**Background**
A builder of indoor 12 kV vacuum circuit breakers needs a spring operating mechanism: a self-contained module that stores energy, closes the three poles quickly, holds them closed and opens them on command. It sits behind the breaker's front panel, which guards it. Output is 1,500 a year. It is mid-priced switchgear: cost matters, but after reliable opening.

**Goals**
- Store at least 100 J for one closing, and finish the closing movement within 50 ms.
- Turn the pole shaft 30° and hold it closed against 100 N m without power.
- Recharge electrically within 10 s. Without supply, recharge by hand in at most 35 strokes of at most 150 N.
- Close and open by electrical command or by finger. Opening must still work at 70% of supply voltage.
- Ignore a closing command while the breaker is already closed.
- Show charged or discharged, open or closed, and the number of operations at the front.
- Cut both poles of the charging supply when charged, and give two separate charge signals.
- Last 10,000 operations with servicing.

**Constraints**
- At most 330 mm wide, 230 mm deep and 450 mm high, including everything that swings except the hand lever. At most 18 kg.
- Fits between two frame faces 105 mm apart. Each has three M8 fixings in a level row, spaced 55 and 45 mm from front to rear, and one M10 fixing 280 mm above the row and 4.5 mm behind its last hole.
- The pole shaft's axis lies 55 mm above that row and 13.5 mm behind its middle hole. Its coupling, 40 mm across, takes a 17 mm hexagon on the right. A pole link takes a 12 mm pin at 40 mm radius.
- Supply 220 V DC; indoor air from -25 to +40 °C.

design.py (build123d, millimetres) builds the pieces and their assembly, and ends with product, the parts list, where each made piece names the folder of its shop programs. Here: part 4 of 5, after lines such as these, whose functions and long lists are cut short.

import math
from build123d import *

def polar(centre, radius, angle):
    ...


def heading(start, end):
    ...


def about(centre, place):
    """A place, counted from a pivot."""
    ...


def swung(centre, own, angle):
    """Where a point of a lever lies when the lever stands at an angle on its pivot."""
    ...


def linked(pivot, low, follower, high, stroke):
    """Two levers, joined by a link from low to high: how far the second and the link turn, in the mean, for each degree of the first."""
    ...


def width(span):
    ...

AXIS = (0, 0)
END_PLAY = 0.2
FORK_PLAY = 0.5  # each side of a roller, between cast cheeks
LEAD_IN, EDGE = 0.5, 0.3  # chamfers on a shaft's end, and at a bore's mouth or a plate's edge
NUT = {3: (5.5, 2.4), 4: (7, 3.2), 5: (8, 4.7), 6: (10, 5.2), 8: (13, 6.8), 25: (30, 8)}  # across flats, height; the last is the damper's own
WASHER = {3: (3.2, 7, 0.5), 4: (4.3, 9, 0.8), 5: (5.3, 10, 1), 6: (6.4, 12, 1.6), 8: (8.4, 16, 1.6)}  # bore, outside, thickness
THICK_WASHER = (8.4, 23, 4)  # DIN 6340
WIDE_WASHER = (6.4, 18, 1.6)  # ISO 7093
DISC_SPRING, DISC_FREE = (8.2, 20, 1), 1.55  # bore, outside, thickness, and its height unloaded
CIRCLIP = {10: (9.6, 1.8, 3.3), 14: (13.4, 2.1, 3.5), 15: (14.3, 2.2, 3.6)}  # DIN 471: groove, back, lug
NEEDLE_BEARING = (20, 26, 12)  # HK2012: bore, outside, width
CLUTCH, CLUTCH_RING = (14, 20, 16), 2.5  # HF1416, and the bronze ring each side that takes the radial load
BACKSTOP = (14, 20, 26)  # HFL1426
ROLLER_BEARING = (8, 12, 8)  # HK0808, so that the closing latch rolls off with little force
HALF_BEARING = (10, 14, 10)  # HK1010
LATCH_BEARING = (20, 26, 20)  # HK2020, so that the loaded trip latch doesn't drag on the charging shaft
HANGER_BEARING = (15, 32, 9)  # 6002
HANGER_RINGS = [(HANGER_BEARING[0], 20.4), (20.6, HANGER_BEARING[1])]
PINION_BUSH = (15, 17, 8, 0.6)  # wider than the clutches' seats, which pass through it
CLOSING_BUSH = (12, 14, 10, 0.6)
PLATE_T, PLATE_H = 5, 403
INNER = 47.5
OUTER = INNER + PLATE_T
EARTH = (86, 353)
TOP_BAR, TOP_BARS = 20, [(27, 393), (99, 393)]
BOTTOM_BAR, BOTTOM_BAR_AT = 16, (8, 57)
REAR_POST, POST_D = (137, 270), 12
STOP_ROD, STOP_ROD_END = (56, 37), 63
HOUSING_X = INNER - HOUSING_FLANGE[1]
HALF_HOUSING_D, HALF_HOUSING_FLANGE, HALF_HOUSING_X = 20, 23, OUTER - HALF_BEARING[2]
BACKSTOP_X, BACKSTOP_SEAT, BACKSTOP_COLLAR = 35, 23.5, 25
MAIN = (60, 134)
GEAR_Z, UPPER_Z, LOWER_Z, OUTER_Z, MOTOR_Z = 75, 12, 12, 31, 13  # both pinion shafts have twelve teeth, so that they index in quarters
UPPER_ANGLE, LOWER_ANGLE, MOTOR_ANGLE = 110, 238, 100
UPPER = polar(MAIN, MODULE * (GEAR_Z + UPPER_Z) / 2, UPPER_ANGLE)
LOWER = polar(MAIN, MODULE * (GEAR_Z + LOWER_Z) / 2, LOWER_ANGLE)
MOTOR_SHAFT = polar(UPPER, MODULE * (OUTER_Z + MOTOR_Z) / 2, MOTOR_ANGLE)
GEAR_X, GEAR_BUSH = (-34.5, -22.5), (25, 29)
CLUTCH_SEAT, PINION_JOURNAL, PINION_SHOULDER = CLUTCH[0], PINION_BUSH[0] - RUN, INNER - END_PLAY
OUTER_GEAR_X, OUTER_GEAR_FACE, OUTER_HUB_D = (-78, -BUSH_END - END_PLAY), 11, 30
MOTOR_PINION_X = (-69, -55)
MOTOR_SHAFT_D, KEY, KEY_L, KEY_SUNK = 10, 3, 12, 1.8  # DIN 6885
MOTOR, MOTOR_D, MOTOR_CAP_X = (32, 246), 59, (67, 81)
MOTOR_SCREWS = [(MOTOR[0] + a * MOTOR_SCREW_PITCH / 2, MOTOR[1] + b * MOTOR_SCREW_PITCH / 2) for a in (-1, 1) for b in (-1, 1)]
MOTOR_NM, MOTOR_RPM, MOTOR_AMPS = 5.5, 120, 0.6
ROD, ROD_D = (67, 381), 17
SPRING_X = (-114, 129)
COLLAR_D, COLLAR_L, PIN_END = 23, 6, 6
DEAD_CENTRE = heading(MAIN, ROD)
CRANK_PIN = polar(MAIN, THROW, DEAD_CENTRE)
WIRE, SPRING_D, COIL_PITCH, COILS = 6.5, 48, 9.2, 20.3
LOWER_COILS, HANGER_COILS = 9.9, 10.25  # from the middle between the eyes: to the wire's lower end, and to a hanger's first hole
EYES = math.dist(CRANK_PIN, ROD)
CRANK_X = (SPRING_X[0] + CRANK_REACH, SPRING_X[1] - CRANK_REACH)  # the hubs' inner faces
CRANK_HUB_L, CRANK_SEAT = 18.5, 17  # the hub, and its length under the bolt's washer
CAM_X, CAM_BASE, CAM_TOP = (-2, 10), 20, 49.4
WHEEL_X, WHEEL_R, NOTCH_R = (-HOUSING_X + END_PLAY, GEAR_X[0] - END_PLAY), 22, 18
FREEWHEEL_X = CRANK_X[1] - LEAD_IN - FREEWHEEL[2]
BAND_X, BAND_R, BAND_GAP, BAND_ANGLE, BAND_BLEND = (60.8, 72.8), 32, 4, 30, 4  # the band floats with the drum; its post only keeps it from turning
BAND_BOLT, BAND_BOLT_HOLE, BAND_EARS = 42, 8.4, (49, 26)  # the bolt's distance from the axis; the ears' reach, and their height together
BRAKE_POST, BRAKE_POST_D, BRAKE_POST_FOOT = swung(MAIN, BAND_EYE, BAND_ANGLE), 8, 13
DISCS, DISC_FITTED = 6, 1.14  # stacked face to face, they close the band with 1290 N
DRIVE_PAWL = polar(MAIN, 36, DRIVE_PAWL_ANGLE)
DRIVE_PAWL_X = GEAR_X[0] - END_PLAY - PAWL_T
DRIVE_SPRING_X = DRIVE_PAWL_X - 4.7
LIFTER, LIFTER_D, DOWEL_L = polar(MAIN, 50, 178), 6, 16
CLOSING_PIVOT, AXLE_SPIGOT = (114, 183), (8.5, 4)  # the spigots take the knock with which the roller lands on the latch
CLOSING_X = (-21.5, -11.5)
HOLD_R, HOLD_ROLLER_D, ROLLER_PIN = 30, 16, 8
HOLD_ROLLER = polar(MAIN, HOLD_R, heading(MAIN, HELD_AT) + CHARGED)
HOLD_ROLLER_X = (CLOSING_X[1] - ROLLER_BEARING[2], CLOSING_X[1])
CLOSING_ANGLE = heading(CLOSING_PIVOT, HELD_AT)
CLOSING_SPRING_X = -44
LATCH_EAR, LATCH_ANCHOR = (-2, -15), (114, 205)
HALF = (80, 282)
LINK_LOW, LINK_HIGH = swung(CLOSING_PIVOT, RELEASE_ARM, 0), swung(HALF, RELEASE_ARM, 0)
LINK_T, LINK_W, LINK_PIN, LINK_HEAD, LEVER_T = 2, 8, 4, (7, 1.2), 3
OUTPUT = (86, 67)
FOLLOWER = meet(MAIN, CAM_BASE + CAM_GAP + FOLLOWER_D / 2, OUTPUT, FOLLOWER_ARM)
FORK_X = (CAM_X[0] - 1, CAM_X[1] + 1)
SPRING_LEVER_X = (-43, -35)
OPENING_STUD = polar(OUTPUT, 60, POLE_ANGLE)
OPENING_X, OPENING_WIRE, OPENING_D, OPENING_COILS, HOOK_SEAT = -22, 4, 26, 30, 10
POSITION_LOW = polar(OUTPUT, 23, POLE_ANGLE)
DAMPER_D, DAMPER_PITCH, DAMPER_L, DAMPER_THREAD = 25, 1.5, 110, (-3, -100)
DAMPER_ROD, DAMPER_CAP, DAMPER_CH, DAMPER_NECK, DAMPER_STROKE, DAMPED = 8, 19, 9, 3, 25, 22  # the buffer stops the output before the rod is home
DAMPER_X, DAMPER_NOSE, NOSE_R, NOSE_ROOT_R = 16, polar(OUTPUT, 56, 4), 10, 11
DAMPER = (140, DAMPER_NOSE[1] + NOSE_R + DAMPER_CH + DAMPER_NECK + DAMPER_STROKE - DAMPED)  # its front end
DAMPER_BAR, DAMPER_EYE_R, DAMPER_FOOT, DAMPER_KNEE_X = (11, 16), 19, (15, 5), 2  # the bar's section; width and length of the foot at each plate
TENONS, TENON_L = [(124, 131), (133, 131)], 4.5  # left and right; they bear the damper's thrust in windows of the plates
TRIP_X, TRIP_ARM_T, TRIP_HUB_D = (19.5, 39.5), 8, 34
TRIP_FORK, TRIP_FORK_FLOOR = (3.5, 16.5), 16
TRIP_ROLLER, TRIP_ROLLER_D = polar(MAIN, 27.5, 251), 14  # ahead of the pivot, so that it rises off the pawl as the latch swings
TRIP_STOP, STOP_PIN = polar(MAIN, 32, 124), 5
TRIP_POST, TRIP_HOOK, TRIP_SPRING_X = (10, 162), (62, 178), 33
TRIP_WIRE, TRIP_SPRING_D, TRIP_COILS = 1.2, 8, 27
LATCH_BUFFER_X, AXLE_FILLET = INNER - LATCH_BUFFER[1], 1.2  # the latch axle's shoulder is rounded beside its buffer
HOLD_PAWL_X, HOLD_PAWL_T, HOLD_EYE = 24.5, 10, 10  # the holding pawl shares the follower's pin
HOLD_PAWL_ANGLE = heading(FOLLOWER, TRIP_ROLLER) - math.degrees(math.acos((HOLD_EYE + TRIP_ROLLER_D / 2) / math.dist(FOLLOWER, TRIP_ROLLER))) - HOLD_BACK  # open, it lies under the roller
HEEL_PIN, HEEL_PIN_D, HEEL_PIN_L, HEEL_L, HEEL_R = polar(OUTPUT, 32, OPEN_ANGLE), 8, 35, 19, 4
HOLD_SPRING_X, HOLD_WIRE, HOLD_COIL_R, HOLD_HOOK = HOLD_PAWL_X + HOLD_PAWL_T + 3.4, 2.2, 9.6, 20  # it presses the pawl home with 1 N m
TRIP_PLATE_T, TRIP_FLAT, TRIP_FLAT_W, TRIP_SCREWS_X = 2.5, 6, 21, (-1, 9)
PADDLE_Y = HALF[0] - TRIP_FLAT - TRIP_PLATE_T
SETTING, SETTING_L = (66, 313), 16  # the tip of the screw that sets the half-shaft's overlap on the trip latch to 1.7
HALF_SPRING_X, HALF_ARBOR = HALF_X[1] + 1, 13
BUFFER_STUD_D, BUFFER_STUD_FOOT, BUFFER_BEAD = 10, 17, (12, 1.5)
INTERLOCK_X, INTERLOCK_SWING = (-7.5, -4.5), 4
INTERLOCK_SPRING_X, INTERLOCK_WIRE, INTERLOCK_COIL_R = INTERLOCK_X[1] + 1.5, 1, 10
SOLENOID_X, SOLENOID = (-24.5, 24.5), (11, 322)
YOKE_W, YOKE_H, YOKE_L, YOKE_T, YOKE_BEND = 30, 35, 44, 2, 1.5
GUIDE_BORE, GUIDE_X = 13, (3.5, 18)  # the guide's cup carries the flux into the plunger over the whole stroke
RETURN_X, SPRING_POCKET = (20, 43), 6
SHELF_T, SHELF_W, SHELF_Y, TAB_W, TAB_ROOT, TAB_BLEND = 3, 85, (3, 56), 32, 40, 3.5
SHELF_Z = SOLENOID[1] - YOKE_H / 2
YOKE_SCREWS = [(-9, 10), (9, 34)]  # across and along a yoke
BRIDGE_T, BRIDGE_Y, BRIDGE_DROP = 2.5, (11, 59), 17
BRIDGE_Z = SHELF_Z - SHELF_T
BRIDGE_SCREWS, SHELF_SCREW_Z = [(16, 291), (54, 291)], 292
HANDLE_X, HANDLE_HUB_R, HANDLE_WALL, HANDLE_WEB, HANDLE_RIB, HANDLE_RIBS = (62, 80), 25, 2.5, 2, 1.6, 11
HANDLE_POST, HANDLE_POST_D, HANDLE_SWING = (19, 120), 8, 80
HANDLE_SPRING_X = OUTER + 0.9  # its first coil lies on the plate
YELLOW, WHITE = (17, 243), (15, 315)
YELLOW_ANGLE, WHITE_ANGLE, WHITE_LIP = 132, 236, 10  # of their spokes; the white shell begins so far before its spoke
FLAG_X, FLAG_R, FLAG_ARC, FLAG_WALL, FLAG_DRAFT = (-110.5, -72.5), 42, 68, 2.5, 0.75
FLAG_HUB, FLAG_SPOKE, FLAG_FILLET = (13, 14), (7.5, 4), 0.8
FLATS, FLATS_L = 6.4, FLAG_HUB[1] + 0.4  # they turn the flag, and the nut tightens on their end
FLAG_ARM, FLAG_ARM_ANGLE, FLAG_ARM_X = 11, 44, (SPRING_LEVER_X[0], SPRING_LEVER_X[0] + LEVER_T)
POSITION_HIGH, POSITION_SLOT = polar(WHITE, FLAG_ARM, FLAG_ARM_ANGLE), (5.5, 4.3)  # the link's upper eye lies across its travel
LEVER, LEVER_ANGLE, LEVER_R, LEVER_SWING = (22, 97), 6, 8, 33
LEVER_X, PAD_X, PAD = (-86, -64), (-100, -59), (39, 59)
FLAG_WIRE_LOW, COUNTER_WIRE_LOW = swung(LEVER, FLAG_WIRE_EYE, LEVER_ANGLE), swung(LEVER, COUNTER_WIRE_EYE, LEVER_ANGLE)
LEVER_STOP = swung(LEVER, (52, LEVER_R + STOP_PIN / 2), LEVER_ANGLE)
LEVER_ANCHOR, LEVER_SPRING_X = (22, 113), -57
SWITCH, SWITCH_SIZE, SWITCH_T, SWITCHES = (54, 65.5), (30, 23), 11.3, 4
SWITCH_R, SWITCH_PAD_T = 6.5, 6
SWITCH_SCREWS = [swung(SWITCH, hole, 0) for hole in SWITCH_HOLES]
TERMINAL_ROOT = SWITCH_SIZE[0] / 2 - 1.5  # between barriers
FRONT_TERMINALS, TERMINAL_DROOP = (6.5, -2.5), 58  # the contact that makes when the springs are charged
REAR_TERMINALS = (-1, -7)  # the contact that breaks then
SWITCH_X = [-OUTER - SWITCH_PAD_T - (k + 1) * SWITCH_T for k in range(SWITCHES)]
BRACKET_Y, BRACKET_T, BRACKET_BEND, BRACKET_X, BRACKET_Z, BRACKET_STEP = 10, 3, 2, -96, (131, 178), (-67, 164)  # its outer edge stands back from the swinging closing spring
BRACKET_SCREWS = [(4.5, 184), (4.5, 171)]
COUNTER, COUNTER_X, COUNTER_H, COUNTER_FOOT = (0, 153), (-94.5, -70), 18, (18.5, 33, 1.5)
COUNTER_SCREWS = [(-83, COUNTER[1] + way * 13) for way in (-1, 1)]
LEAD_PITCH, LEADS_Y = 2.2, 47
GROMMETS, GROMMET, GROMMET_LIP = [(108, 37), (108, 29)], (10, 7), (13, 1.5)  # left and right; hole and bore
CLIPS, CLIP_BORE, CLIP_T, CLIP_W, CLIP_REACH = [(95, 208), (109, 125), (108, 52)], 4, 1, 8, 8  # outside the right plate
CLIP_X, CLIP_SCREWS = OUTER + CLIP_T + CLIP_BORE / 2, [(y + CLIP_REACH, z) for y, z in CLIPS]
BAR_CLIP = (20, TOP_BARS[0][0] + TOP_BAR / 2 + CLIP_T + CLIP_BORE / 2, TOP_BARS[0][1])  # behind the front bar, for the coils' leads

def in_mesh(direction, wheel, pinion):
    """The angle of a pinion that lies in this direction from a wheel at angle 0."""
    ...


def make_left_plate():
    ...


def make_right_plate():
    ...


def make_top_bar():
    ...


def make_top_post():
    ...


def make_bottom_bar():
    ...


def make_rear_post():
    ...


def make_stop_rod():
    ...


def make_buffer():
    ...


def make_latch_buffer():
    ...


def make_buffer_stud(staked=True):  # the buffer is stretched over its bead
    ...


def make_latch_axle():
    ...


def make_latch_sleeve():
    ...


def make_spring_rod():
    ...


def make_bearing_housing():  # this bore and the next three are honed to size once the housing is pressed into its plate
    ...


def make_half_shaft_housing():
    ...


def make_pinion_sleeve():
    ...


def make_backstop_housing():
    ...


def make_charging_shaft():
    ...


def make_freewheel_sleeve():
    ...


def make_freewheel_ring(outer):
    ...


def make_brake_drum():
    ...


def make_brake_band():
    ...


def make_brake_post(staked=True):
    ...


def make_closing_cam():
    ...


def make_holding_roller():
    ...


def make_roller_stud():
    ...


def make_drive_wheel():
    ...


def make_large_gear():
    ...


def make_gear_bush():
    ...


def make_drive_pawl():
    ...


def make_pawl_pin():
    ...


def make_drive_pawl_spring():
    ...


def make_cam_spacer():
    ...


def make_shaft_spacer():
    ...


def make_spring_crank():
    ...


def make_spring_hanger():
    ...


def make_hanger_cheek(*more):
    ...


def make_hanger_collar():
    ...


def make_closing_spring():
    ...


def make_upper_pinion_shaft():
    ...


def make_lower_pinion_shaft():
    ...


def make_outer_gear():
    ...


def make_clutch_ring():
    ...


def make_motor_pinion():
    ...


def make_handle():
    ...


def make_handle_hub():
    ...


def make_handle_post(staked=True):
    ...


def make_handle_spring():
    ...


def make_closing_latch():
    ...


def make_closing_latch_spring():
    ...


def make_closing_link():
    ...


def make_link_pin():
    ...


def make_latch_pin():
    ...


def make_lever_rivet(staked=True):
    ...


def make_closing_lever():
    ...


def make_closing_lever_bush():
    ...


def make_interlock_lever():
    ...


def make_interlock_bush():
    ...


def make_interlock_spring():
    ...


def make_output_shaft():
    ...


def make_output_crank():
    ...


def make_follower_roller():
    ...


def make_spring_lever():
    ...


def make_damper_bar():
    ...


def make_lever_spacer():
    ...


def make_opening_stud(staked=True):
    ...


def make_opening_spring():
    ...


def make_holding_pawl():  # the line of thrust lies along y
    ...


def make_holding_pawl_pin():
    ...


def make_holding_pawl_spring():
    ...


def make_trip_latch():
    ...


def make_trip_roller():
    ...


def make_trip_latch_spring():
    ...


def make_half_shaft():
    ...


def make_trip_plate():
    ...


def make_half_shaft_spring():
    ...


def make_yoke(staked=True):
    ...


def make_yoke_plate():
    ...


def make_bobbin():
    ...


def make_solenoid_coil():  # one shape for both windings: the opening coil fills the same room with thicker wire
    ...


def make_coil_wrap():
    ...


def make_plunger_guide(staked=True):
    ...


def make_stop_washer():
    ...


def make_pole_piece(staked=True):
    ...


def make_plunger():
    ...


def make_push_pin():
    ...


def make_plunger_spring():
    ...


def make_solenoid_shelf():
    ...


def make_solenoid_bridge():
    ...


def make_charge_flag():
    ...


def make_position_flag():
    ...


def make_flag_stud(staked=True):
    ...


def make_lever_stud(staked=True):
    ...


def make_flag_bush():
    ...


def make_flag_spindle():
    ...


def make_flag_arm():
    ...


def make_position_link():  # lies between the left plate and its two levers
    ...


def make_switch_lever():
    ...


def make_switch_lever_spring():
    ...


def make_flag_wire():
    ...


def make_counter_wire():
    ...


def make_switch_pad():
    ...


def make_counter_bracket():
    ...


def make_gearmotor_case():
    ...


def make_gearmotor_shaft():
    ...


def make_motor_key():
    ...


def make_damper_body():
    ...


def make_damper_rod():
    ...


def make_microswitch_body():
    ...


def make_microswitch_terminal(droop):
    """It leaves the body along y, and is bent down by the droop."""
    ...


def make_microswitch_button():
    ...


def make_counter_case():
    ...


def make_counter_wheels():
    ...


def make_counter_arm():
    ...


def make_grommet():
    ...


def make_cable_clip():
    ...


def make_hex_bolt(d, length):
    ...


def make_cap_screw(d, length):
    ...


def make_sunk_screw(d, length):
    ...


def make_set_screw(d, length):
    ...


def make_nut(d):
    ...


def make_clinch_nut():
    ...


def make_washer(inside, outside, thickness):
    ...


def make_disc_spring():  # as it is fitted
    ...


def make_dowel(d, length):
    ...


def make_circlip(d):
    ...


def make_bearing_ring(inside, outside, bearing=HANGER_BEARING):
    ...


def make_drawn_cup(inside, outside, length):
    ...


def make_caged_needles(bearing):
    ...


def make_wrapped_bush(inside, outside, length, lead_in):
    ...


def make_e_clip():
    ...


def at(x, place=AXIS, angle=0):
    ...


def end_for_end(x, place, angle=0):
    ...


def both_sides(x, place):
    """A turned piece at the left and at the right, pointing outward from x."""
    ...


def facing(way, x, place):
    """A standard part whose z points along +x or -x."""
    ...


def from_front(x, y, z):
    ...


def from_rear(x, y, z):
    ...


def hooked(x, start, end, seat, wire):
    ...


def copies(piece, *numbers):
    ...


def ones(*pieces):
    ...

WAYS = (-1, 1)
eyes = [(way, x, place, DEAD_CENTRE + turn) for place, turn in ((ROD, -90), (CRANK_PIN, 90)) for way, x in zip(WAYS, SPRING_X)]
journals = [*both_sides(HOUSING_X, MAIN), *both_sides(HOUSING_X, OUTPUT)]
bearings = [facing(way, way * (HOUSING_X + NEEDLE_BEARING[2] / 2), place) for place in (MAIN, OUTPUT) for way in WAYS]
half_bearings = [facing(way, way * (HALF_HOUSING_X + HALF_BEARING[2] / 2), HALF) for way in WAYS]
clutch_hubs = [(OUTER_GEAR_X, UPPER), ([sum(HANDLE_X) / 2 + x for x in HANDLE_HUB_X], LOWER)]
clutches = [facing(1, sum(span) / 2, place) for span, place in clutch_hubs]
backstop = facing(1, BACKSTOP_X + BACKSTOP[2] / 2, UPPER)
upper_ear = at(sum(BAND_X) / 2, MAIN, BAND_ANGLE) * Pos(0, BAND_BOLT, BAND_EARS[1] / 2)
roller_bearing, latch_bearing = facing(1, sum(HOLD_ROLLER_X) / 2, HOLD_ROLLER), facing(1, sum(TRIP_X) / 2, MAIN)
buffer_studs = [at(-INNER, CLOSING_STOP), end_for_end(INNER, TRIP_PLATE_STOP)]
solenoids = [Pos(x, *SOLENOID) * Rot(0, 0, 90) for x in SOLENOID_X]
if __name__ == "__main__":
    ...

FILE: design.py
    switches = [at(x, SWITCH) for x in SWITCH_X]
    motor_turn = in_mesh(MOTOR_ANGLE, OUTER_Z, MOTOR_Z)
    half_width = HANGER_BEARING[2] / 2
    coil_start = polar(CRANK_PIN, EYES / 2 - LOWER_COILS * COIL_PITCH, DEAD_CENTRE)

    housing, link_pin, buffer = make_bearing_housing(), make_link_pin(), make_buffer()
    crank, hanger, collar, closing_spring = make_spring_crank(), make_spring_hanger(), make_hanger_collar(), make_closing_spring()
    front_terminal, rear_terminal = make_microswitch_terminal(TERMINAL_DROOP), make_microswitch_terminal(0)
    needles, rollers = make_caged_needles(NEEDLE_BEARING), make_caged_needles(CLUTCH)
    washer = {d: make_washer(*sizes) for d, sizes in WASHER.items()}
    circlip = {d: make_circlip(d) for d in CIRCLIP}
    bolt_m8, screw_m5, screw_m4 = make_hex_bolt(8, 20), make_cap_screw(5, 14), make_cap_screw(4, 8)

    assembly = Compound(children=[
        at(-OUTER) * make_left_plate(),  # Left plate-1
        at(INNER) * make_right_plate(),  # Right plate-1
        at(0, TOP_BARS[0]) * make_top_bar(),  # Top bar-1
        at(0, TOP_BARS[1]) * make_top_post(),  # Top post-1
        at(0, BOTTOM_BAR_AT) * make_bottom_bar(),  # Bottom bar-1
        at(0, REAR_POST) * make_rear_post(),  # Rear post-1
        at(0, STOP_ROD) * make_stop_rod(),  # Stop rod-1
        *[place * make_buffer_stud() for place in buffer_studs],  # Buffer stud
        at(-INNER, STOP_ROD) * buffer,  # Buffer
        *[place * Pos(BUFFER_STUD_FOOT, 0, 0) * buffer for place in buffer_studs],  # Buffer
        at(0, CLOSING_PIVOT) * make_latch_axle(),  # Latch axle-1
        at(-INNER, CLOSING_PIVOT) * make_latch_sleeve(),  # Latch sleeve-1
        at(0, ROD) * make_spring_rod(),  # Spring rod-1
        *[at(LATCH_BUFFER_X, place) * make_latch_buffer() for place in (REAR_POST, CLOSING_PIVOT)],  # Latch buffer
        *[facing(way, way * OUTER, place) * washer[8] for way in WAYS for place in TOP_BARS],  # Washer M8
        *[facing(way, way * (OUTER + WASHER[8][2]), place) * bolt_m8 for way in WAYS for place in TOP_BARS],  # Bolt M8
        *[facing(way, way * OUTER, place) * make_sunk_screw(6, 16) for way in WAYS for place in (BOTTOM_BAR_AT, REAR_POST)],  # Countersunk screw M6
        *[facing(way, way * OUTER, place) * washer[6] for way in WAYS for place in (STOP_ROD, CLOSING_PIVOT)],  # Washer M6
        *[facing(way, way * (OUTER + WASHER[6][2]), STOP_ROD) * make_nut(6) for way in WAYS],  # Nut M6
        *[facing(way, way * (OUTER + WASHER[6][2]), CLOSING_PIVOT) * make_hex_bolt(6, 12) for way in WAYS],  # Bolt M6

        *[place * housing for place in journals],  # Bearing housing
        *[place * make_drawn_cup(*NEEDLE_BEARING) for place in bearings],  # Needle bearing cup
        *[place * needles for place in bearings],  # Needle bearing needles
        *[place * make_pinion_sleeve() for place in (*both_sides(INNER, LOWER), end_for_end(-INNER, UPPER))],  # Pinion sleeve
        *[facing(way, way * (INNER + LEAD_IN), place) * make_wrapped_bush(*PINION_BUSH) for way, place in ((-1, LOWER), (1, LOWER), (-1, UPPER))],  # Pinion bush
        *[place * make_half_shaft_housing() for place in both_sides(HALF_HOUSING_X, HALF)],  # Half shaft housing
        *[place * make_drawn_cup(*HALF_BEARING) for place in half_bearings],  # Half shaft bearing cup
        *[place * make_caged_needles(HALF_BEARING) for place in half_bearings],  # Half shaft bearing needles
        at(BACKSTOP_X, UPPER) * make_backstop_housing(),  # Backstop housing-1
        backstop * make_drawn_cup(*BACKSTOP),  # Backstop cup-1
        backstop * make_caged_needles(BACKSTOP),  # Backstop rollers-1
        facing(1, -OUTER, LIFTER) * make_dowel(LIFTER_D, DOWEL_L),  # Lifter pin-1
        facing(-1, -INNER, LEVER_STOP) * make_dowel(STOP_PIN, DOWEL_L),  # Lever stop pin-1
        facing(-1, OUTER, TRIP_STOP) * make_dowel(STOP_PIN, 32),  # Latch stop pin-1

        at(0, MAIN) * make_charging_shaft(),  # Charging shaft-1
        at(CAM_X[0], MAIN) * make_closing_cam(),  # Closing cam-1
        at(HOLD_ROLLER_X[0], HOLD_ROLLER) * make_holding_roller(),  # Holding roller-1
        roller_bearing * make_drawn_cup(*ROLLER_BEARING),  # Holding roller cup-1
        roller_bearing * make_caged_needles(ROLLER_BEARING),  # Holding roller needles-1
        at(0, HOLD_ROLLER) * make_roller_stud(),  # Roller stud-1
        facing(-1, HOLD_ROLLER_X[0] - END_PLAY, HOLD_ROLLER) * make_e_clip(),  # E clip-3
        at(WHEEL_X[0], MAIN) * make_drive_wheel(),  # Drive wheel-1
        at(CAM_X[1], MAIN) * make_cam_spacer(),  # Cam spacer-1
        at(TRIP_X[1] + END_PLAY, MAIN) * make_shaft_spacer(),  # Shaft spacer-1
        at(0, MAIN) * make_freewheel_sleeve(),  # Freewheel sleeve-1
        facing(1, FREEWHEEL_X, MAIN) * make_freewheel_ring(outer=False),  # Freewheel inner ring-1
        facing(1, FREEWHEEL_X, MAIN) * make_freewheel_ring(outer=True),  # Freewheel outer ring-1
        at(0, MAIN) * make_brake_drum(),  # Brake drum-1
        at(BAND_X[0], MAIN, BAND_ANGLE) * make_brake_band(),  # Brake band-1
        at(OUTER, BRAKE_POST) * make_brake_post(),  # Brake post-1
        *[upper_ear * Pos(Z=(k + k % 2) * DISC_FITTED) * Rot(180 * k, 0, 0) * make_disc_spring() for k in range(DISCS)],  # Disc spring
        upper_ear * Pos(Z=DISCS * DISC_FITTED) * make_hex_bolt(8, 45),  # Brake bolt-1
        upper_ear * Pos(Z=-BAND_EARS[1] - NUT[8][1]) * make_nut(8),  # Nut M8-1
        at(GEAR_X[0], MAIN) * make_large_gear(),  # Large gear-1
        at(GEAR_X[0], MAIN) * make_gear_bush(),  # Gear bush-1
        at(DRIVE_PAWL_X, DRIVE_PAWL) * make_drive_pawl(),  # Drive pawl-1
        end_for_end(GEAR_X[0], DRIVE_PAWL) * make_pawl_pin(),  # Pawl pin-1
        at(DRIVE_SPRING_X, DRIVE_PAWL) * make_drive_pawl_spring(),  # Drive pawl spring-1
        end_for_end(CRANK_X[0], MAIN, DEAD_CENTRE - 90) * crank,  # Spring crank-1
        at(CRANK_X[1], MAIN, DEAD_CENTRE - 90) * crank,  # Spring crank-2
        *[facing(way, x + way * CRANK_SEAT, MAIN) * make_washer(*THICK_WASHER) for way, x in zip(WAYS, CRANK_X)],  # Crank washer
        *[facing(way, x + way * (CRANK_SEAT + THICK_WASHER[2]), MAIN) * bolt_m8 for way, x in zip(WAYS, CRANK_X)],  # Crank bolt with thread lock

        *[at(x, place, angle) * hanger for _, x, place, angle in eyes],  # Spring hanger
        *[facing(1, x - half_width, place) * make_bearing_ring(*HANGER_RINGS[0]) for _, x, place, _ in eyes],  # Hanger bearing inner ring
        *[facing(1, x - half_width, place) * make_bearing_ring(*HANGER_RINGS[1]) for _, x, place, _ in eyes],  # Hanger bearing outer ring
        *[(at if way > 0 else end_for_end)(x + way * half_width, place) * collar for way, x, place, _ in eyes],  # Hanger collar
        *[(end_for_end if way > 0 else at)(x - way * half_width, place) * collar for way, x, place, _ in eyes[:2]],  # Hanger collar
        *[(end_for_end if way > 0 else at)(x - way * half_width, place) * make_hanger_cheek() for way, x, place, _ in eyes[2:]],  # Hanger cheek
        *[facing(way, x + way * (half_width + COLLAR_L), place) * circlip[HANGER_BEARING[0]] for way, x, place, _ in eyes],  # Circlip 15
        *[at(x, coil_start, DEAD_CENTRE - 90) * Rot(0, 0, 180 - 360 * LOWER_COILS) * closing_spring for x in SPRING_X],  # Closing spring

        at(0, UPPER, in_mesh(UPPER_ANGLE, GEAR_Z, UPPER_Z)) * make_upper_pinion_shaft(),  # Upper pinion shaft-1
        at(0, LOWER, in_mesh(LOWER_ANGLE, GEAR_Z, LOWER_Z)) * make_lower_pinion_shaft(),  # Lower pinion shaft-1
        at(OUTER_GEAR_X[0], UPPER) * make_outer_gear(),  # Outer gear-1
        *[place * make_drawn_cup(*CLUTCH) for place in clutches],  # Roller clutch cup
        *[place * rollers for place in clutches],  # Roller clutch rollers
        *[at(x, place) * make_clutch_ring() for span, place in clutch_hubs for x in (span[0], span[1] - CLUTCH_RING)],  # Clutch ring
        facing(-1, OUTER_GEAR_X[0], UPPER) * circlip[CLUTCH_SEAT],  # Circlip 14-1
        facing(1, HANDLE_X[1] + END_PLAY, LOWER) * circlip[CLUTCH_SEAT],  # Circlip 14-2
        at(-INNER, MOTOR) * make_gearmotor_case(),  # Gearmotor case-1
        at(-INNER, MOTOR_SHAFT, motor_turn) * make_gearmotor_shaft(),  # Gearmotor shaft-1
        at(sum(MOTOR_PINION_X) / 2, MOTOR_SHAFT, motor_turn) * Pos(0, MOTOR_SHAFT_D / 2 - KEY_SUNK, 0) * make_motor_key(),  # Motor key-1
        at(MOTOR_PINION_X[0], MOTOR_SHAFT, motor_turn) * make_motor_pinion(),  # Motor pinion-1
        facing(-1, MOTOR_PINION_X[0], MOTOR_SHAFT) * circlip[MOTOR_SHAFT_D],  # Circlip 10-1
        *[facing(-1, -OUTER, place) * screw_m5 for place in MOTOR_SCREWS],  # Screw M5
        at(sum(HANDLE_X) / 2, LOWER) * make_handle(),  # Handle-1
        at(sum(HANDLE_X) / 2, LOWER) * make_handle_hub(),  # Handle hub-1
        at(OUTER, HANDLE_POST) * make_handle_post(),  # Handle post-1
        at(HANDLE_SPRING_X, LOWER) * make_handle_spring(),  # Handle spring-1

        at(CLOSING_X[0], CLOSING_PIVOT, CLOSING_ANGLE) * make_closing_latch(),  # Closing latch-1
        facing(1, CLOSING_X[0], CLOSING_PIVOT) * Rot(0, 0, 90) * make_wrapped_bush(*CLOSING_BUSH),  # Closing latch bush-1
        at(CLOSING_SPRING_X, CLOSING_PIVOT) * make_closing_latch_spring(),  # Closing latch spring-1
        facing(-1, -OUTER, LATCH_ANCHOR) * make_cap_screw(5, 12),  # Latch spring screw-1
        at(CLOSING_X[1] + END_PLAY, LINK_LOW, heading(LINK_LOW, LINK_HIGH)) * make_closing_link(),  # Closing link-1
        at(CLOSING_X[1], LINK_LOW) * make_latch_pin(),  # Latch pin-1
        at(CLOSING_X[1], LINK_HIGH) * make_lever_rivet(),  # Lever rivet-1
        at(CLOSING_X[1] - LEVER_T, HALF) * make_closing_lever(),  # Closing lever-1
        at(0, HALF) * make_closing_lever_bush(),  # Closing lever bush-1
        at(INTERLOCK_X[0], CLOSING_PIVOT) * make_interlock_lever(),  # Interlock lever-1
        at(0, CLOSING_PIVOT) * make_interlock_bush(),  # Interlock bush-1
        at(INTERLOCK_SPRING_X, CLOSING_PIVOT) * make_interlock_spring(),  # Interlock spring-1

        at(0, OUTPUT) * make_output_shaft(),  # Output shaft-1
        at(0, OUTPUT) * make_output_crank(),  # Output crank-1
        at(FORK_X[0] + FORK_PLAY, FOLLOWER) * make_follower_roller(),  # Follower roller-1
        facing(1, FORK_X[1], HEEL_PIN) * make_dowel(HEEL_PIN_D, HEEL_PIN_L),  # Heel pin-1
        at(SPRING_LEVER_X[0], OUTPUT) * make_spring_lever(),  # Spring lever-1
        at(END_PLAY - HOUSING_X, OUTPUT) * make_lever_spacer(),  # Lever spacer-1
        at(SPRING_LEVER_X[1], OPENING_STUD) * make_opening_stud(),  # Opening stud-1
        hooked(OPENING_X, OPENING_STUD, REAR_POST, HOOK_SEAT, OPENING_WIRE) * make_opening_spring(),  # Opening spring-1
        Pos(0, 0, TENONS[0][1]) * make_damper_bar(),  # Damper bar-1
        *[facing(way, way * OUTER, place) * make_washer(*WIDE_WASHER) for way, place in zip(WAYS, TENONS)],  # Wide washer M6
        *[facing(way, way * (OUTER + WIDE_WASHER[2]), place) * make_hex_bolt(6, 12) for way, place in zip(WAYS, TENONS)],  # Bolt M6
        at(DAMPER_X, DAMPER, 180) * make_damper_body(),  # Damper body-1
        at(DAMPER_X, polar(DAMPER, DAMPED, 90), 180) * make_damper_rod(),  # Damper rod-1
        at(DAMPER_X, (DAMPER[0], TENONS[0][1] + DAMPER_BAR[1] / 2)) * make_nut(DAMPER_D),  # Damper nut-1
        at(HOLD_PAWL_X, FOLLOWER, HOLD_PAWL_ANGLE) * make_holding_pawl(),  # Holding pawl-1
        at(HOLD_PAWL_X - END_PLAY, FOLLOWER) * make_holding_pawl_pin(),  # Holding pawl pin-1
        at(HOLD_SPRING_X, FOLLOWER) * make_holding_pawl_spring(),  # Holding pawl spring-1
        at(TRIP_X[0], MAIN) * make_trip_latch(),  # Trip latch-1
        latch_bearing * make_drawn_cup(*LATCH_BEARING),  # Trip latch bearing cup-1
        latch_bearing * make_caged_needles(LATCH_BEARING),  # Trip latch bearing needles-1
        at(TRIP_X[0] + TRIP_FORK[0] + FORK_PLAY, TRIP_ROLLER) * make_trip_roller(),  # Trip roller-1
        facing(1, TRIP_X[0], TRIP_ROLLER) * make_dowel(ROLLER_PIN, width(TRIP_X)),  # Trip roller pin-1
        hooked(TRIP_SPRING_X, TRIP_POST, TRIP_HOOK, 4, TRIP_WIRE) * make_trip_latch_spring(),  # Trip latch spring-1
        facing(-1, TRIP_SPRING_X - TRIP_WIRE, TRIP_POST) * make_cap_screw(4, 20),  # Spring screw M4-1
        facing(1, TRIP_SPRING_X + TRIP_WIRE, TRIP_HOOK) * make_cap_screw(4, 12),  # Hook screw M4-1
        facing(-1, INNER, TRIP_POST) * make_nut(4),  # Nut M4-1
        facing(1, TRIP_X[0] + TRIP_ARM_T, TRIP_HOOK) * make_nut(4),  # Nut M4-2
        at(0, HALF) * make_half_shaft(),  # Half shaft-1
        at(0, (HALF[0] - TRIP_FLAT, HALF[1])) * make_trip_plate(),  # Trip plate-1
        *[from_front(x, PADDLE_Y, HALF[1]) * screw_m4 for x in TRIP_SCREWS_X],  # Screw M4
        from_rear(SOLENOID_X[1], SETTING[0] + SETTING_L, SETTING[1]) * make_set_screw(4, SETTING_L),  # Setting screw-1
        from_rear(SOLENOID_X[1], PADDLE_Y + TRIP_PLATE_T, SETTING[1]) * make_nut(4),  # Nut M4-3
        at(HALF_SPRING_X, HALF) * make_half_shaft_spring(),  # Half shaft spring-1

        Pos(0, 0, BRIDGE_Z) * make_solenoid_bridge(),  # Solenoid bridge-1
        *[facing(way, way * OUTER, place) * washer[5] for way in WAYS for place in BRIDGE_SCREWS],  # Washer M5
        *[facing(1, BRIDGE_T - INNER, place) * make_cap_screw(5, 20) for place in BRIDGE_SCREWS],  # Bridge screw
        *[facing(1, OUTER + WASHER[5][2], place) * screw_m5 for place in BRIDGE_SCREWS],  # Screw M5
        *[facing(-1, x, place) * make_nut(5) for x in (-OUTER - WASHER[5][2], INNER - BRIDGE_T) for place in BRIDGE_SCREWS],  # Nut M5
        from_rear(0, SHELF_Y[0] + SHELF_T + BRIDGE_T, SHELF_SCREW_Z) * make_clinch_nut(),  # Clinch nut-1
        Pos(0, 0, SHELF_Z) * make_solenoid_shelf(),  # Solenoid shelf-1
        from_front(0, SHELF_Y[0], SHELF_SCREW_Z) * washer[5],  # Washer M5-5
        from_front(0, SHELF_Y[0] - WASHER[5][2], SHELF_SCREW_Z) * make_cap_screw(5, 10),  # Shelf screw-1
        *[Pos(x + across, SOLENOID[0] + along, BRIDGE_Z) * Rot(180, 0, 0) * make_sunk_screw(3, 6) for x in SOLENOID_X for across, along in YOKE_SCREWS],  # Countersunk screw M3
        *[place * make_yoke() for place in solenoids],  # Yoke
        *[place * Pos(YOKE_L - YOKE_T, 0, 0) * make_yoke_plate() for place in solenoids],  # Yoke plate
        *[place * make_bobbin() for place in solenoids],  # Bobbin
        *[place * make_solenoid_coil() for place in solenoids],  # Solenoid coil
        *[place * make_coil_wrap() for place in solenoids],  # Coil wrap
        *[place * make_plunger_guide() for place in solenoids],  # Plunger guide
        *[place * Pos(GUIDE_X[0], 0, 0) * make_stop_washer() for place in solenoids],  # Stop washer
        *[place * make_pole_piece() for place in solenoids],  # Pole piece
        *[place * make_plunger() for place in solenoids],  # Plunger
        *[place * make_push_pin() for place in solenoids],  # Push pin
        *[place * facing(1, RETURN_X[0], AXIS) * make_plunger_spring() for place in solenoids],  # Plunger spring
        facing(-1, -OUTER, EARTH) * washer[5],  # Washer M5-6
        facing(-1, -OUTER - WASHER[5][2], EARTH) * make_cap_screw(5, 8),  # Earth screw-1

        at(FLAG_X[1], YELLOW, YELLOW_ANGLE) * make_charge_flag(),  # Charge flag-1
        end_for_end(-OUTER, YELLOW) * make_flag_stud(),  # Flag stud-1
        at(0, FLAG_WIRE_LOW) * make_flag_wire(),  # Flag wire-1
        at(FLAG_X[1], WHITE, WHITE_ANGLE) * make_position_flag(),  # Position flag-1
        at(0, WHITE) * make_flag_bush(),  # Flag bush-1
        at(0, WHITE, WHITE_ANGLE) * make_flag_spindle(),  # Flag spindle-1
        facing(-1, FLAG_X[1] - FLATS_L, WHITE) * make_nut(6),  # Flag nut-1
        at(FLAG_ARM_X[0], WHITE, FLAG_ARM_ANGLE) * make_flag_arm(),  # Flag arm-1
        at(SPRING_LEVER_X[0] - END_PLAY - LINK_T, POSITION_LOW) * make_position_link(),  # Position link-1
        *[end_for_end(SPRING_LEVER_X[0], place) * link_pin for place in (POSITION_LOW, POSITION_HIGH)],  # Link pin
        at(0, LEVER, LEVER_ANGLE) * make_switch_lever(),  # Switch lever-1
        end_for_end(-OUTER, LEVER) * make_lever_stud(),  # Lever stud-1
        facing(-1, FLAG_X[1] - FLAG_HUB[1] - END_PLAY, YELLOW) * make_e_clip(),  # E clip-1
        facing(-1, LEVER_X[0] - END_PLAY, LEVER) * make_e_clip(),  # E clip-2
        at(LEVER_SPRING_X, LEVER) * make_switch_lever_spring(),  # Switch lever spring-1
        facing(-1, -OUTER, LEVER_ANCHOR) * make_cap_screw(4, 5),  # Anchor screw-1
        at(-OUTER - SWITCH_PAD_T, SWITCH) * make_switch_pad(),  # Switch pad-1
        *[place * make_microswitch_body() for place in switches],  # Microswitch body
        *[place * end_for_end(SWITCH_T / 2, (-TERMINAL_ROOT, z)) * front_terminal for place in switches for z in FRONT_TERMINALS],  # Microswitch front terminal
        *[place * at(SWITCH_T / 2, (TERMINAL_ROOT, z)) * rear_terminal for place in switches for z in REAR_TERMINALS],  # Microswitch rear terminal
        *[place * make_microswitch_button() for place in switches],  # Microswitch button
        *[facing(-1, SWITCH_X[-1], place) * make_cap_screw(3, 60) for place in SWITCH_SCREWS],  # Switch screw M3
        *[facing(1, -INNER, place) * washer[3] for place in SWITCH_SCREWS],  # Washer M3
        *[facing(1, WASHER[3][2] - INNER, place) * make_nut(3) for place in SWITCH_SCREWS],  # Nut M3
        Pos(0, 0, 0) * make_counter_bracket(),  # Counter bracket-1
        *[facing(-1, -OUTER - BRACKET_T, place) * screw_m4 for place in BRACKET_SCREWS],  # Screw M4
        at(0, COUNTER) * make_counter_case(),  # Counter case-1
        at(0, COUNTER) * make_counter_wheels(),  # Counter wheels-1
        at(0, COUNTER) * make_counter_arm(),  # Counter arm-1
        *[from_front(x, BRACKET_Y - COUNTER_FOOT[2], z) * make_cap_screw(3, 5) for x, z in COUNTER_SCREWS],  # Counter screw M3
        at(0, COUNTER_WIRE_LOW) * make_counter_wire(),  # Counter wire-1

        *[at(x, place) * make_grommet() for x, place in zip((-OUTER, INNER), GROMMETS)],  # Grommet
        *[at(CLIP_X, place) * make_cable_clip() for place in CLIPS],  # Cable clip
        *[facing(1, OUTER + 2 * CLIP_T, place) * screw_m4 for place in CLIP_SCREWS],  # Screw M4
        Pos(BAR_CLIP) * Rot(0, 0, 90) * make_cable_clip(),  # Cable clip-4
        Pos(BAR_CLIP) * from_rear(-CLIP_REACH, CLIP_T - CLIP_BORE / 2, 0) * screw_m4,  # Screw M4-8
    ])

    def made(material, finish, *pieces, **more):
        return {piece: {"folder": piece.lower().replace(" ", "_"), "material": material, "finish": finish, **more} for piece in pieces}

    def unit(name, material, parts, **more):
        return {piece: {"bought": name, "material": material, "finish": finish, "grams": grams, **more} for piece, (finish, grams) in parts.items()}

    def tapped(d, span, place):
        return {"male": False, "d": d, "pitch": {4: 0.7, 5: 0.8}[d], "from": [span[0], *place], "to": [span[1], *place]}

    def damper_thread(male, span):
        return {"male": male, "d": DAMPER_D, "pitch": DAMPER_PITCH, "from": [0, 0, span[0]], "to": [0, 0, span[1]]}

    def hinge(name, on, moves, x, place, way, span=None, **more):
        return {"name": name, "type": "hinge", "on": on, "moves": moves, "at": [x, *place], "axis": [way, 0, 0], **({"range": span} if span else {}), **more}

    def link(drive, rod, eye, joint, *geometry):
        """A lever that another works through a pinned link."""
        ratio, swing = linked(*geometry)
        return [{"follows": joint, "drive": drive, "ratio": ratio, "between": [eye, f"{rod}-1"]},
                {"follows": rod.lower(), "drive": joint, "ratio": (swing - 1) / ratio, "between": [f"{rod}-1", eye]}]

    def lead(copy, place, out, row):
        return {"on": copy, "by": "lead", "at": place, "out": out, "row": row, "pitch": LEAD_PITCH}

    def legs(copy, pivot, tips, *ends):
        first, second = ([body, [x, *swung(pivot, tip, 0)]] for tip, (body, x) in zip(tips, ends))
        return {"copy": copy, "from": first, "to": second}

    LEFT, RIGHT, FRONT, REAR, ABOVE, BELOW = [-1, 0, 0], [1, 0, 0], [0, -1, 0], [0, 1, 0], [0, 0, 1], [0, 0, -1]

    def put(way, travel, *steps):
        """One step for each copy, or list of copies, all from the same side."""
        return [{"put": [step] if isinstance(step, str) else step, "from": way, "travel": travel} for step in steps]

    def group(name, first, *steps):
        return {"group": name, "steps": [{"put": [first] if isinstance(first, str) else first}, *steps]}

    def caged(bearing, n):
        return [f"{bearing} cup-{n}", f"{bearing} needles-{n}"]

    def clutch(n):
        """The steps that press a roller clutch and its two rings into a hub."""
        return [*put(LEFT, 25, [f"Roller clutch cup-{n}", f"Roller clutch rollers-{n}"], f"Clutch ring-{2 * n - 1}"), *put(RIGHT, 10, f"Clutch ring-{2 * n}")]

    def microswitch(n):
        return [f"Microswitch body-{n}", f"Microswitch button-{n}", *[f"Microswitch {end} terminal-{k}" for end in ("front", "rear") for k in (2 * n - 1, 2 * n)]]

    NICKEL, ZINC, BRIGHT, BLACK = "nickel plated steel", "zinc steel", "bright steel", "blackened steel"
    GEARMOTOR = f"permanent-magnet DC gear motor 220 V 70 W, {MOTOR_RPM} rpm, {MOTOR_NM} N m, brushes suppressed"
    MICROSWITCH = "snap-action microswitch, 1 NC + 1 NO, double break, 16 A 250 V AC, 3 A 220 V DC, plunger with 2.4 pretravel and 5 travel, tabs 6.3"
    STROKE_COUNTER = "mechanical stroke counter, 5 digits"
    SHOCK_ABSORBER = "industrial shock absorber M25 x 1.5, stroke 25, 136 N m"
    cut_offs = list(enumerate([(x + SWITCH_T / 2, SWITCH[1] + z) for x in SWITCH_X[:2] for z in REAR_TERMINALS], 1))
    along_spring, along_bolt = ([0, *polar(AXIS, 1, angle)] for angle in (DEAD_CENTRE, BAND_ANGLE + 90))
    four = (1, 2, 3, 4)
    releases = list(zip((1, 2), ("closing", "opening"), SOLENOID_X))
    gearing = OUTER_Z / MOTOR_Z * GEAR_Z / UPPER_Z

    product = {
        "name": "Spring operating mechanism for a vacuum circuit breaker",
        "yearly": 1500,
        "part_of": "vacuum circuit breaker",
        "stands": False,
        "mounted": ones("Left plate", "Right plate"),
        "pieces": {
            **made("mild steel S235", NICKEL, "Left plate"),
            **made("mild steel S235", NICKEL, "Right plate", threads=[tapped(4, (0, PLATE_T), TRIP_POST)]),
            **made("mild steel S235", ZINC, "Top bar", "Top post", "Bottom bar", "Flag arm", "Flag spindle", "Closing link", "Position link", "Trip plate"),
            **made("structural steel S355", ZINC, "Spring hanger", "Interlock lever", "Damper bar", "Brake band"),
            **made("structural steel S355", ZINC, "Flag stud", "Lever stud", "Handle post", "Opening stud", "Brake post", "Buffer stud", "Lever rivet", set=True),
            **made("steel DC01", ZINC, "Yoke", set=True),
            **made("cold-heading steel C10C", ZINC, "Plunger guide", "Pole piece", set=True),
            **made("brass C260", "brass", "Stop washer"),
            **made("steel DC01", ZINC, "Yoke plate", "Solenoid shelf", "Solenoid bridge", "Counter bracket", "Closing lever"),
            **made("free-cutting steel 11SMnPb30", ZINC, "Latch sleeve", "Lever spacer", "Hanger collar", "Hanger cheek", "Plunger", "Handle hub"),
            **made("free-cutting steel 11SMnPb30", NICKEL, "Cam spacer", "Shaft spacer", "Pinion sleeve"),
            **made("steel C45", NICKEL, "Rear post", "Stop rod", "Bearing housing", "Half shaft housing", "Backstop housing"),
            **made("steel C45", BRIGHT, "Link pin", "Latch pin"),
            **made("alloy steel 42CrMo4", NICKEL, "Spring rod", "Latch axle", "Spring crank", "Output crank", "Large gear"),
            **made("case-hardening steel 16MnCr5", NICKEL, "Trip latch", threads=[tapped(4, (0, TRIP_ARM_T), about(MAIN, TRIP_HOOK))]),

            **made("alloy steel 42CrMo4", ZINC, "Outer gear", "Motor pinion"),
            **made("steel C45", ZINC, "Spring lever"),
            **made("case-hardening steel 16MnCr5", NICKEL, "Charging shaft", "Output shaft", "Lower pinion shaft", "Half shaft", "Closing cam", "Drive wheel", "Drive pawl", "Holding pawl", "Closing latch"),
            **made("case-hardening steel 16MnCr5", ZINC, "Upper pinion shaft"),
            **made("case-hardening steel 16MnCr5", BRIGHT, "Pawl pin", "Holding pawl pin", "Roller stud", "Freewheel sleeve"),
            **made("bearing steel 100Cr6", BRIGHT, "Holding roller", "Follower roller", "Trip roller"),
            **made("bronze CuSn12", "bronze", "Gear bush", "Interlock bush", "Clutch ring", "Brake drum"),
            **made("bronze CuSn12", "nickel", "Closing lever bush"),
            **made("brass C360", "nickel", "Flag bush"),
            **made("stainless steel 303", "stainless steel", "Push pin"),
            **made("stainless steel 304", "stainless steel", "Flag wire", "Counter wire", "Plunger spring"),
            **made("spring steel", "black paint", "Closing spring", "Opening spring"),
            **made("spring steel", BLACK, "Trip latch spring", "Drive pawl spring", "Holding pawl spring", "Closing latch spring", "Half shaft spring", "Handle spring", "Switch lever spring", "Interlock spring"),
            **made("PA6-GF30", "#e4e9f2 plastic", "Handle"),
            **made("PA6-GF30", "#eeeeea plastic", "Switch lever"),
            **made("PA6-GF30 V0", "black plastic", "Bobbin"),
            **made("ABS", "#f7e017 plastic", "Charge flag"),
            **made("ABS", "#e8edef plastic", "Position flag"),
            **made("copper winding", "copper", "Solenoid coil"),
            **made("insulation winding", "black plastic", "Coil wrap"),
            **made("G10 laminate", "#3f8f78 plastic", "Switch pad"),
            **made("rubber PU", "black rubber", "Buffer", "Latch buffer"),
            **unit(GEARMOTOR, "aluminium", {"Gearmotor case": ("#c3c8d2 paint", 1550)}, threads=[tapped(5, (0, 12), about(MOTOR, screw)) for screw in MOTOR_SCREWS]),
            **unit(GEARMOTOR, "steel", {"Gearmotor shaft": (BRIGHT, 35)}),
            **unit(MICROSWITCH, "PC", {"Microswitch body": ("#4bb39b plastic", 7), "Microswitch button": ("black plastic", 0.2)}),
            **unit(MICROSWITCH, "brass", {"Microswitch front terminal": ("silver", 0.4), "Microswitch rear terminal": ("silver", 0.4)}),
            **unit("rubber grommet for a 10 mm hole, 10 x 7, 5 mm panel", "rubber NBR", {"Grommet": ("black rubber", 0.6)}),
            **unit("nylon P-clip for a 4 mm bundle, M4", "PA6", {"Cable clip": ("black plastic", 0.3)}),
            **unit(STROKE_COUNTER, "acetal", {"Counter case": ("#26272e plastic", 16), "Counter wheels": ("white plastic", 0.25)}),
            **unit(STROKE_COUNTER, "steel", {"Counter arm": (ZINC, 4)}),
            **unit("drawn cup needle bearing HK2012, 20 x 26 x 12", "bearing steel", {"Needle bearing cup": (BRIGHT, 7.7), "Needle bearing needles": (BRIGHT, 6.3)}),
            **unit("drawn cup needle bearing HK1010, 10 x 14 x 10", "bearing steel", {"Half shaft bearing cup": (BRIGHT, 2.3), "Half shaft bearing needles": (BRIGHT, 1.8)}),
            **unit("drawn cup needle bearing HK0808, 8 x 12 x 8", "bearing steel", {"Holding roller cup": (BRIGHT, 1.5), "Holding roller needles": (BRIGHT, 1.2)}),
            **unit("one-way needle roller clutch bearing HF1416, 14 x 20 x 16", "bearing steel", {"Roller clutch cup": (BRIGHT, 8), "Roller clutch rollers": (BRIGHT, 5)}),
            **unit("one-way needle roller clutch bearing HFL1426, 14 x 20 x 26", "bearing steel", {"Backstop cup": (BRIGHT, 12), "Backstop rollers": (BRIGHT, 8)}),
            **unit("one-way sprag clutch ball bearing CSK25, 25 x 52 x 15", "bearing steel", {"Freewheel inner ring": (BRIGHT, 45), "Freewheel outer ring": (BRIGHT, 95)}),
            **unit(f"disc spring 20 x 8.2 x 1, {DISC_FREE} high unloaded, 1290 N", "spring steel 51CrV4", {"Disc spring": (BLACK, 2)}),
            **unit("large or penny washer ISO7093 M6, 18 x 1.6, zinc steel", "mild steel", {"Wide washer M6": (ZINC, 2.8)}),
            **unit("drawn cup needle bearing HK2020, 20 x 26 x 20", "bearing steel", {"Trip latch bearing cup": (BRIGHT, 13), "Trip latch bearing needles": (BRIGHT, 11)}),
            **unit(SHOCK_ABSORBER, "steel", {"Damper body": (BLACK, 289)}, threads=[damper_thread(True, DAMPER_THREAD)]),
            **unit(SHOCK_ABSORBER, "hardened steel", {"Damper rod": ("chrome", 40.5)}),
            **unit("shock absorber lock nut M25 x 1.5, 30 across flats", "steel", {"Damper nut": (BLACK, 18)}, threads=[damper_thread(False, (0, NUT[DAMPER_D][1]))]),
            **unit("wrapped composite bush 15 x 17 x 8", "steel, bronze and PTFE", {"Pinion bush": ("tin-plated steel", 3)}),
            **unit("wrapped composite bush 12 x 14 x 10", "steel, bronze and PTFE", {"Closing latch bush": ("tin-plated steel", 3)}),
            **unit("hardened dowel pin 6 m6 x 16, steel, ISO 8734", "hardened steel, 60 HRC", {"Lifter pin": (BRIGHT, 3.5)}),
            **unit("hardened dowel pin 8 m6 x 20, steel, ISO 8734", "hardened steel, 60 HRC", {"Trip roller pin": (BRIGHT, 7.8)}),
            **unit("hardened dowel pin 8 m6 x 35, steel, ISO 8734", "hardened steel, 60 HRC", {"Heel pin": (BRIGHT, 13.7)}),
            **unit("parallel key DIN6885 A 3 x 3 x 12, steel C45", "steel C45", {"Motor key": (BRIGHT, 0.8)}),
            **unit("thick hardened washer DIN 6340 M8, 23 x 4", "steel", {"Crank washer": (ZINC, 11.3)}),
            **{f"Circlip {d}": {"bought": f"shaft circlip DIN 471 {d} x 1, groove {CIRCLIP[d][0]} x 1.1", "material": "spring steel", "finish": BLACK, "grams": d / 20, "flexible": True} for d in CIRCLIP},
            **{piece: {"bought": name, "finish": ZINC} for piece, name in {
                "Bolt M8": "ISO4017 M8x20", "Crank bolt with thread lock": "ISO4017 M8x20", "Brake bolt": "ISO4017 M8x45", "Bolt M6": "ISO4017 M6x12", "Countersunk screw M6": "ISO10642 M6x16", "Countersunk screw M3": "ISO10642 M3x6",
                "Screw M5": "ISO4762 M5x14", "Bridge screw": "ISO4762 M5x20", "Shelf screw": "ISO4762 M5x10", "Earth screw": "ISO4762 M5x8", "Screw M4": "ISO4762 M4x8", "Anchor screw": "ISO4762 M4x5", "Spring screw M4": "ISO4762 M4x20", "Hook screw M4": "ISO4762 M4x12",
                "Switch screw M3": "ISO4762 M3x60", "Counter screw M3": "ISO4762 M3x5", "Nut M6": "ISO4032 M6", "Nut M5": "ISO4032 M5", "Nut M4": "ISO4032 M4", "Clinch nut": "CLINCH M5",
                "Washer M8": "ISO7089 M8", "Washer M6": "ISO7089 M6", "Washer M5": "ISO7089 M5", "Washer M3": "ISO7089 M3", "Nut M8": "ISO4032 M8", "Nut M3": "ISO4032 M3", "Setting screw": "ISO4026 M4x16",
            }.items()},
            **{piece: {"bought": name} for piece, name in {
                "Hanger bearing inner ring": "BEARING 6002", "Hanger bearing outer ring": "BEARING 6002", "E clip": "DIN6799 5",
                "Lever stop pin": "ISO2338 5x16", "Latch stop pin": "ISO2338 5x32",
            }.items()},
            "Latch spring screw": {"bought": "ISO4762 M5x12", "finish": BLACK},
            "Flag nut": {"bought": "ISO4032 M6", "finish": BLACK},
        },
        "bodies": {
            "frame": ones("Left plate", "Right plate"),
            "gear": ones("Large gear", "Gear bush", "Pawl pin", "Drive pawl spring"),
            "drive pawl": ones("Drive pawl"),
            "charging shaft": [
                *ones("Charging shaft", "Closing cam", "Holding roller needles", "Roller stud", "Drive wheel", "Cam spacer", "Shaft spacer", "Freewheel sleeve", "Freewheel inner ring"), "E clip-3",
                *copies("Spring crank", 1, 2), *copies("Crank washer", 1, 2), *copies("Crank bolt with thread lock", 1, 2), *copies("Needle bearing needles", 1, 2),
                *copies("Hanger bearing inner ring", 3, 4), *copies("Hanger cheek", 1, 2), *copies("Hanger collar", 3, 4), *copies("Circlip 15", 3, 4)],
            "brake drum": ones("Brake drum", "Freewheel outer ring"),
            "holding roller": ones("Holding roller", "Holding roller cup"),
            "follower roller": ones("Follower roller"),
            "trip roller": ones("Trip roller"),
            **{f"hanger {n}": [f"Spring hanger-{n}", f"Hanger bearing outer ring-{n}"] for n in four},
            # The outer gear drives this shaft through its one-way clutch; in charging by hand the shaft overruns it, and gear and motor stand still
            "upper pinion": [*ones("Upper pinion shaft", "Outer gear", "Roller clutch cup", "Roller clutch rollers", "Backstop rollers", "Circlip 14"), *copies("Clutch ring", 1, 2)],
            "lower pinion": ["Lower pinion shaft-1", "Roller clutch rollers-2", "Circlip 14-2"],
            "motor shaft": ones("Gearmotor shaft", "Motor key", "Motor pinion", "Circlip 10"),
            "handle": ["Handle-1", "Handle hub-1", "Roller clutch cup-2", *copies("Clutch ring", 3, 4)],
            "closing plunger": ["Plunger-1", "Push pin-1"],
            "opening plunger": ["Plunger-2", "Push pin-2"],
            "closing lever": ones("Closing lever", "Closing lever bush", "Lever rivet"),
            "closing link": ones("Closing link"),
            "closing latch": ones("Closing latch", "Closing latch bush", "Latch pin"),
            "interlock": ones("Interlock lever", "Interlock bush"),
            "half shaft": [*ones("Half shaft", "Trip plate", "Setting screw"), "Nut M4-3", *copies("Screw M4", 1, 2), *copies("Half shaft bearing needles", 1, 2)],
            "trip latch": [*ones("Trip latch", "Trip roller pin", "Hook screw M4"), *caged("Trip latch bearing", 1), "Nut M4-2"],
            "output": [*ones("Output shaft", "Output crank", "Heel pin", "Spring lever", "Lever spacer", "Opening stud", "Holding pawl pin", "Holding pawl spring", "Link pin"), *copies("Needle bearing needles", 3, 4)],
            "holding pawl": ones("Holding pawl"),
            "damper rod": ones("Damper rod"),
            "position link": ones("Position link"),
            "position flag": [*ones("Flag spindle", "Position flag", "Flag nut", "Flag arm"), "Link pin-2"],
            "switch lever": ones("Switch lever"),
            "flag wire": ones("Flag wire"),
            "charge flag": ones("Charge flag"),
            "counter wire": ones("Counter wire"),
            "counter arm": ones("Counter arm"),
            **{f"button {n}": [f"Microswitch button-{n}"] for n in four},
        },
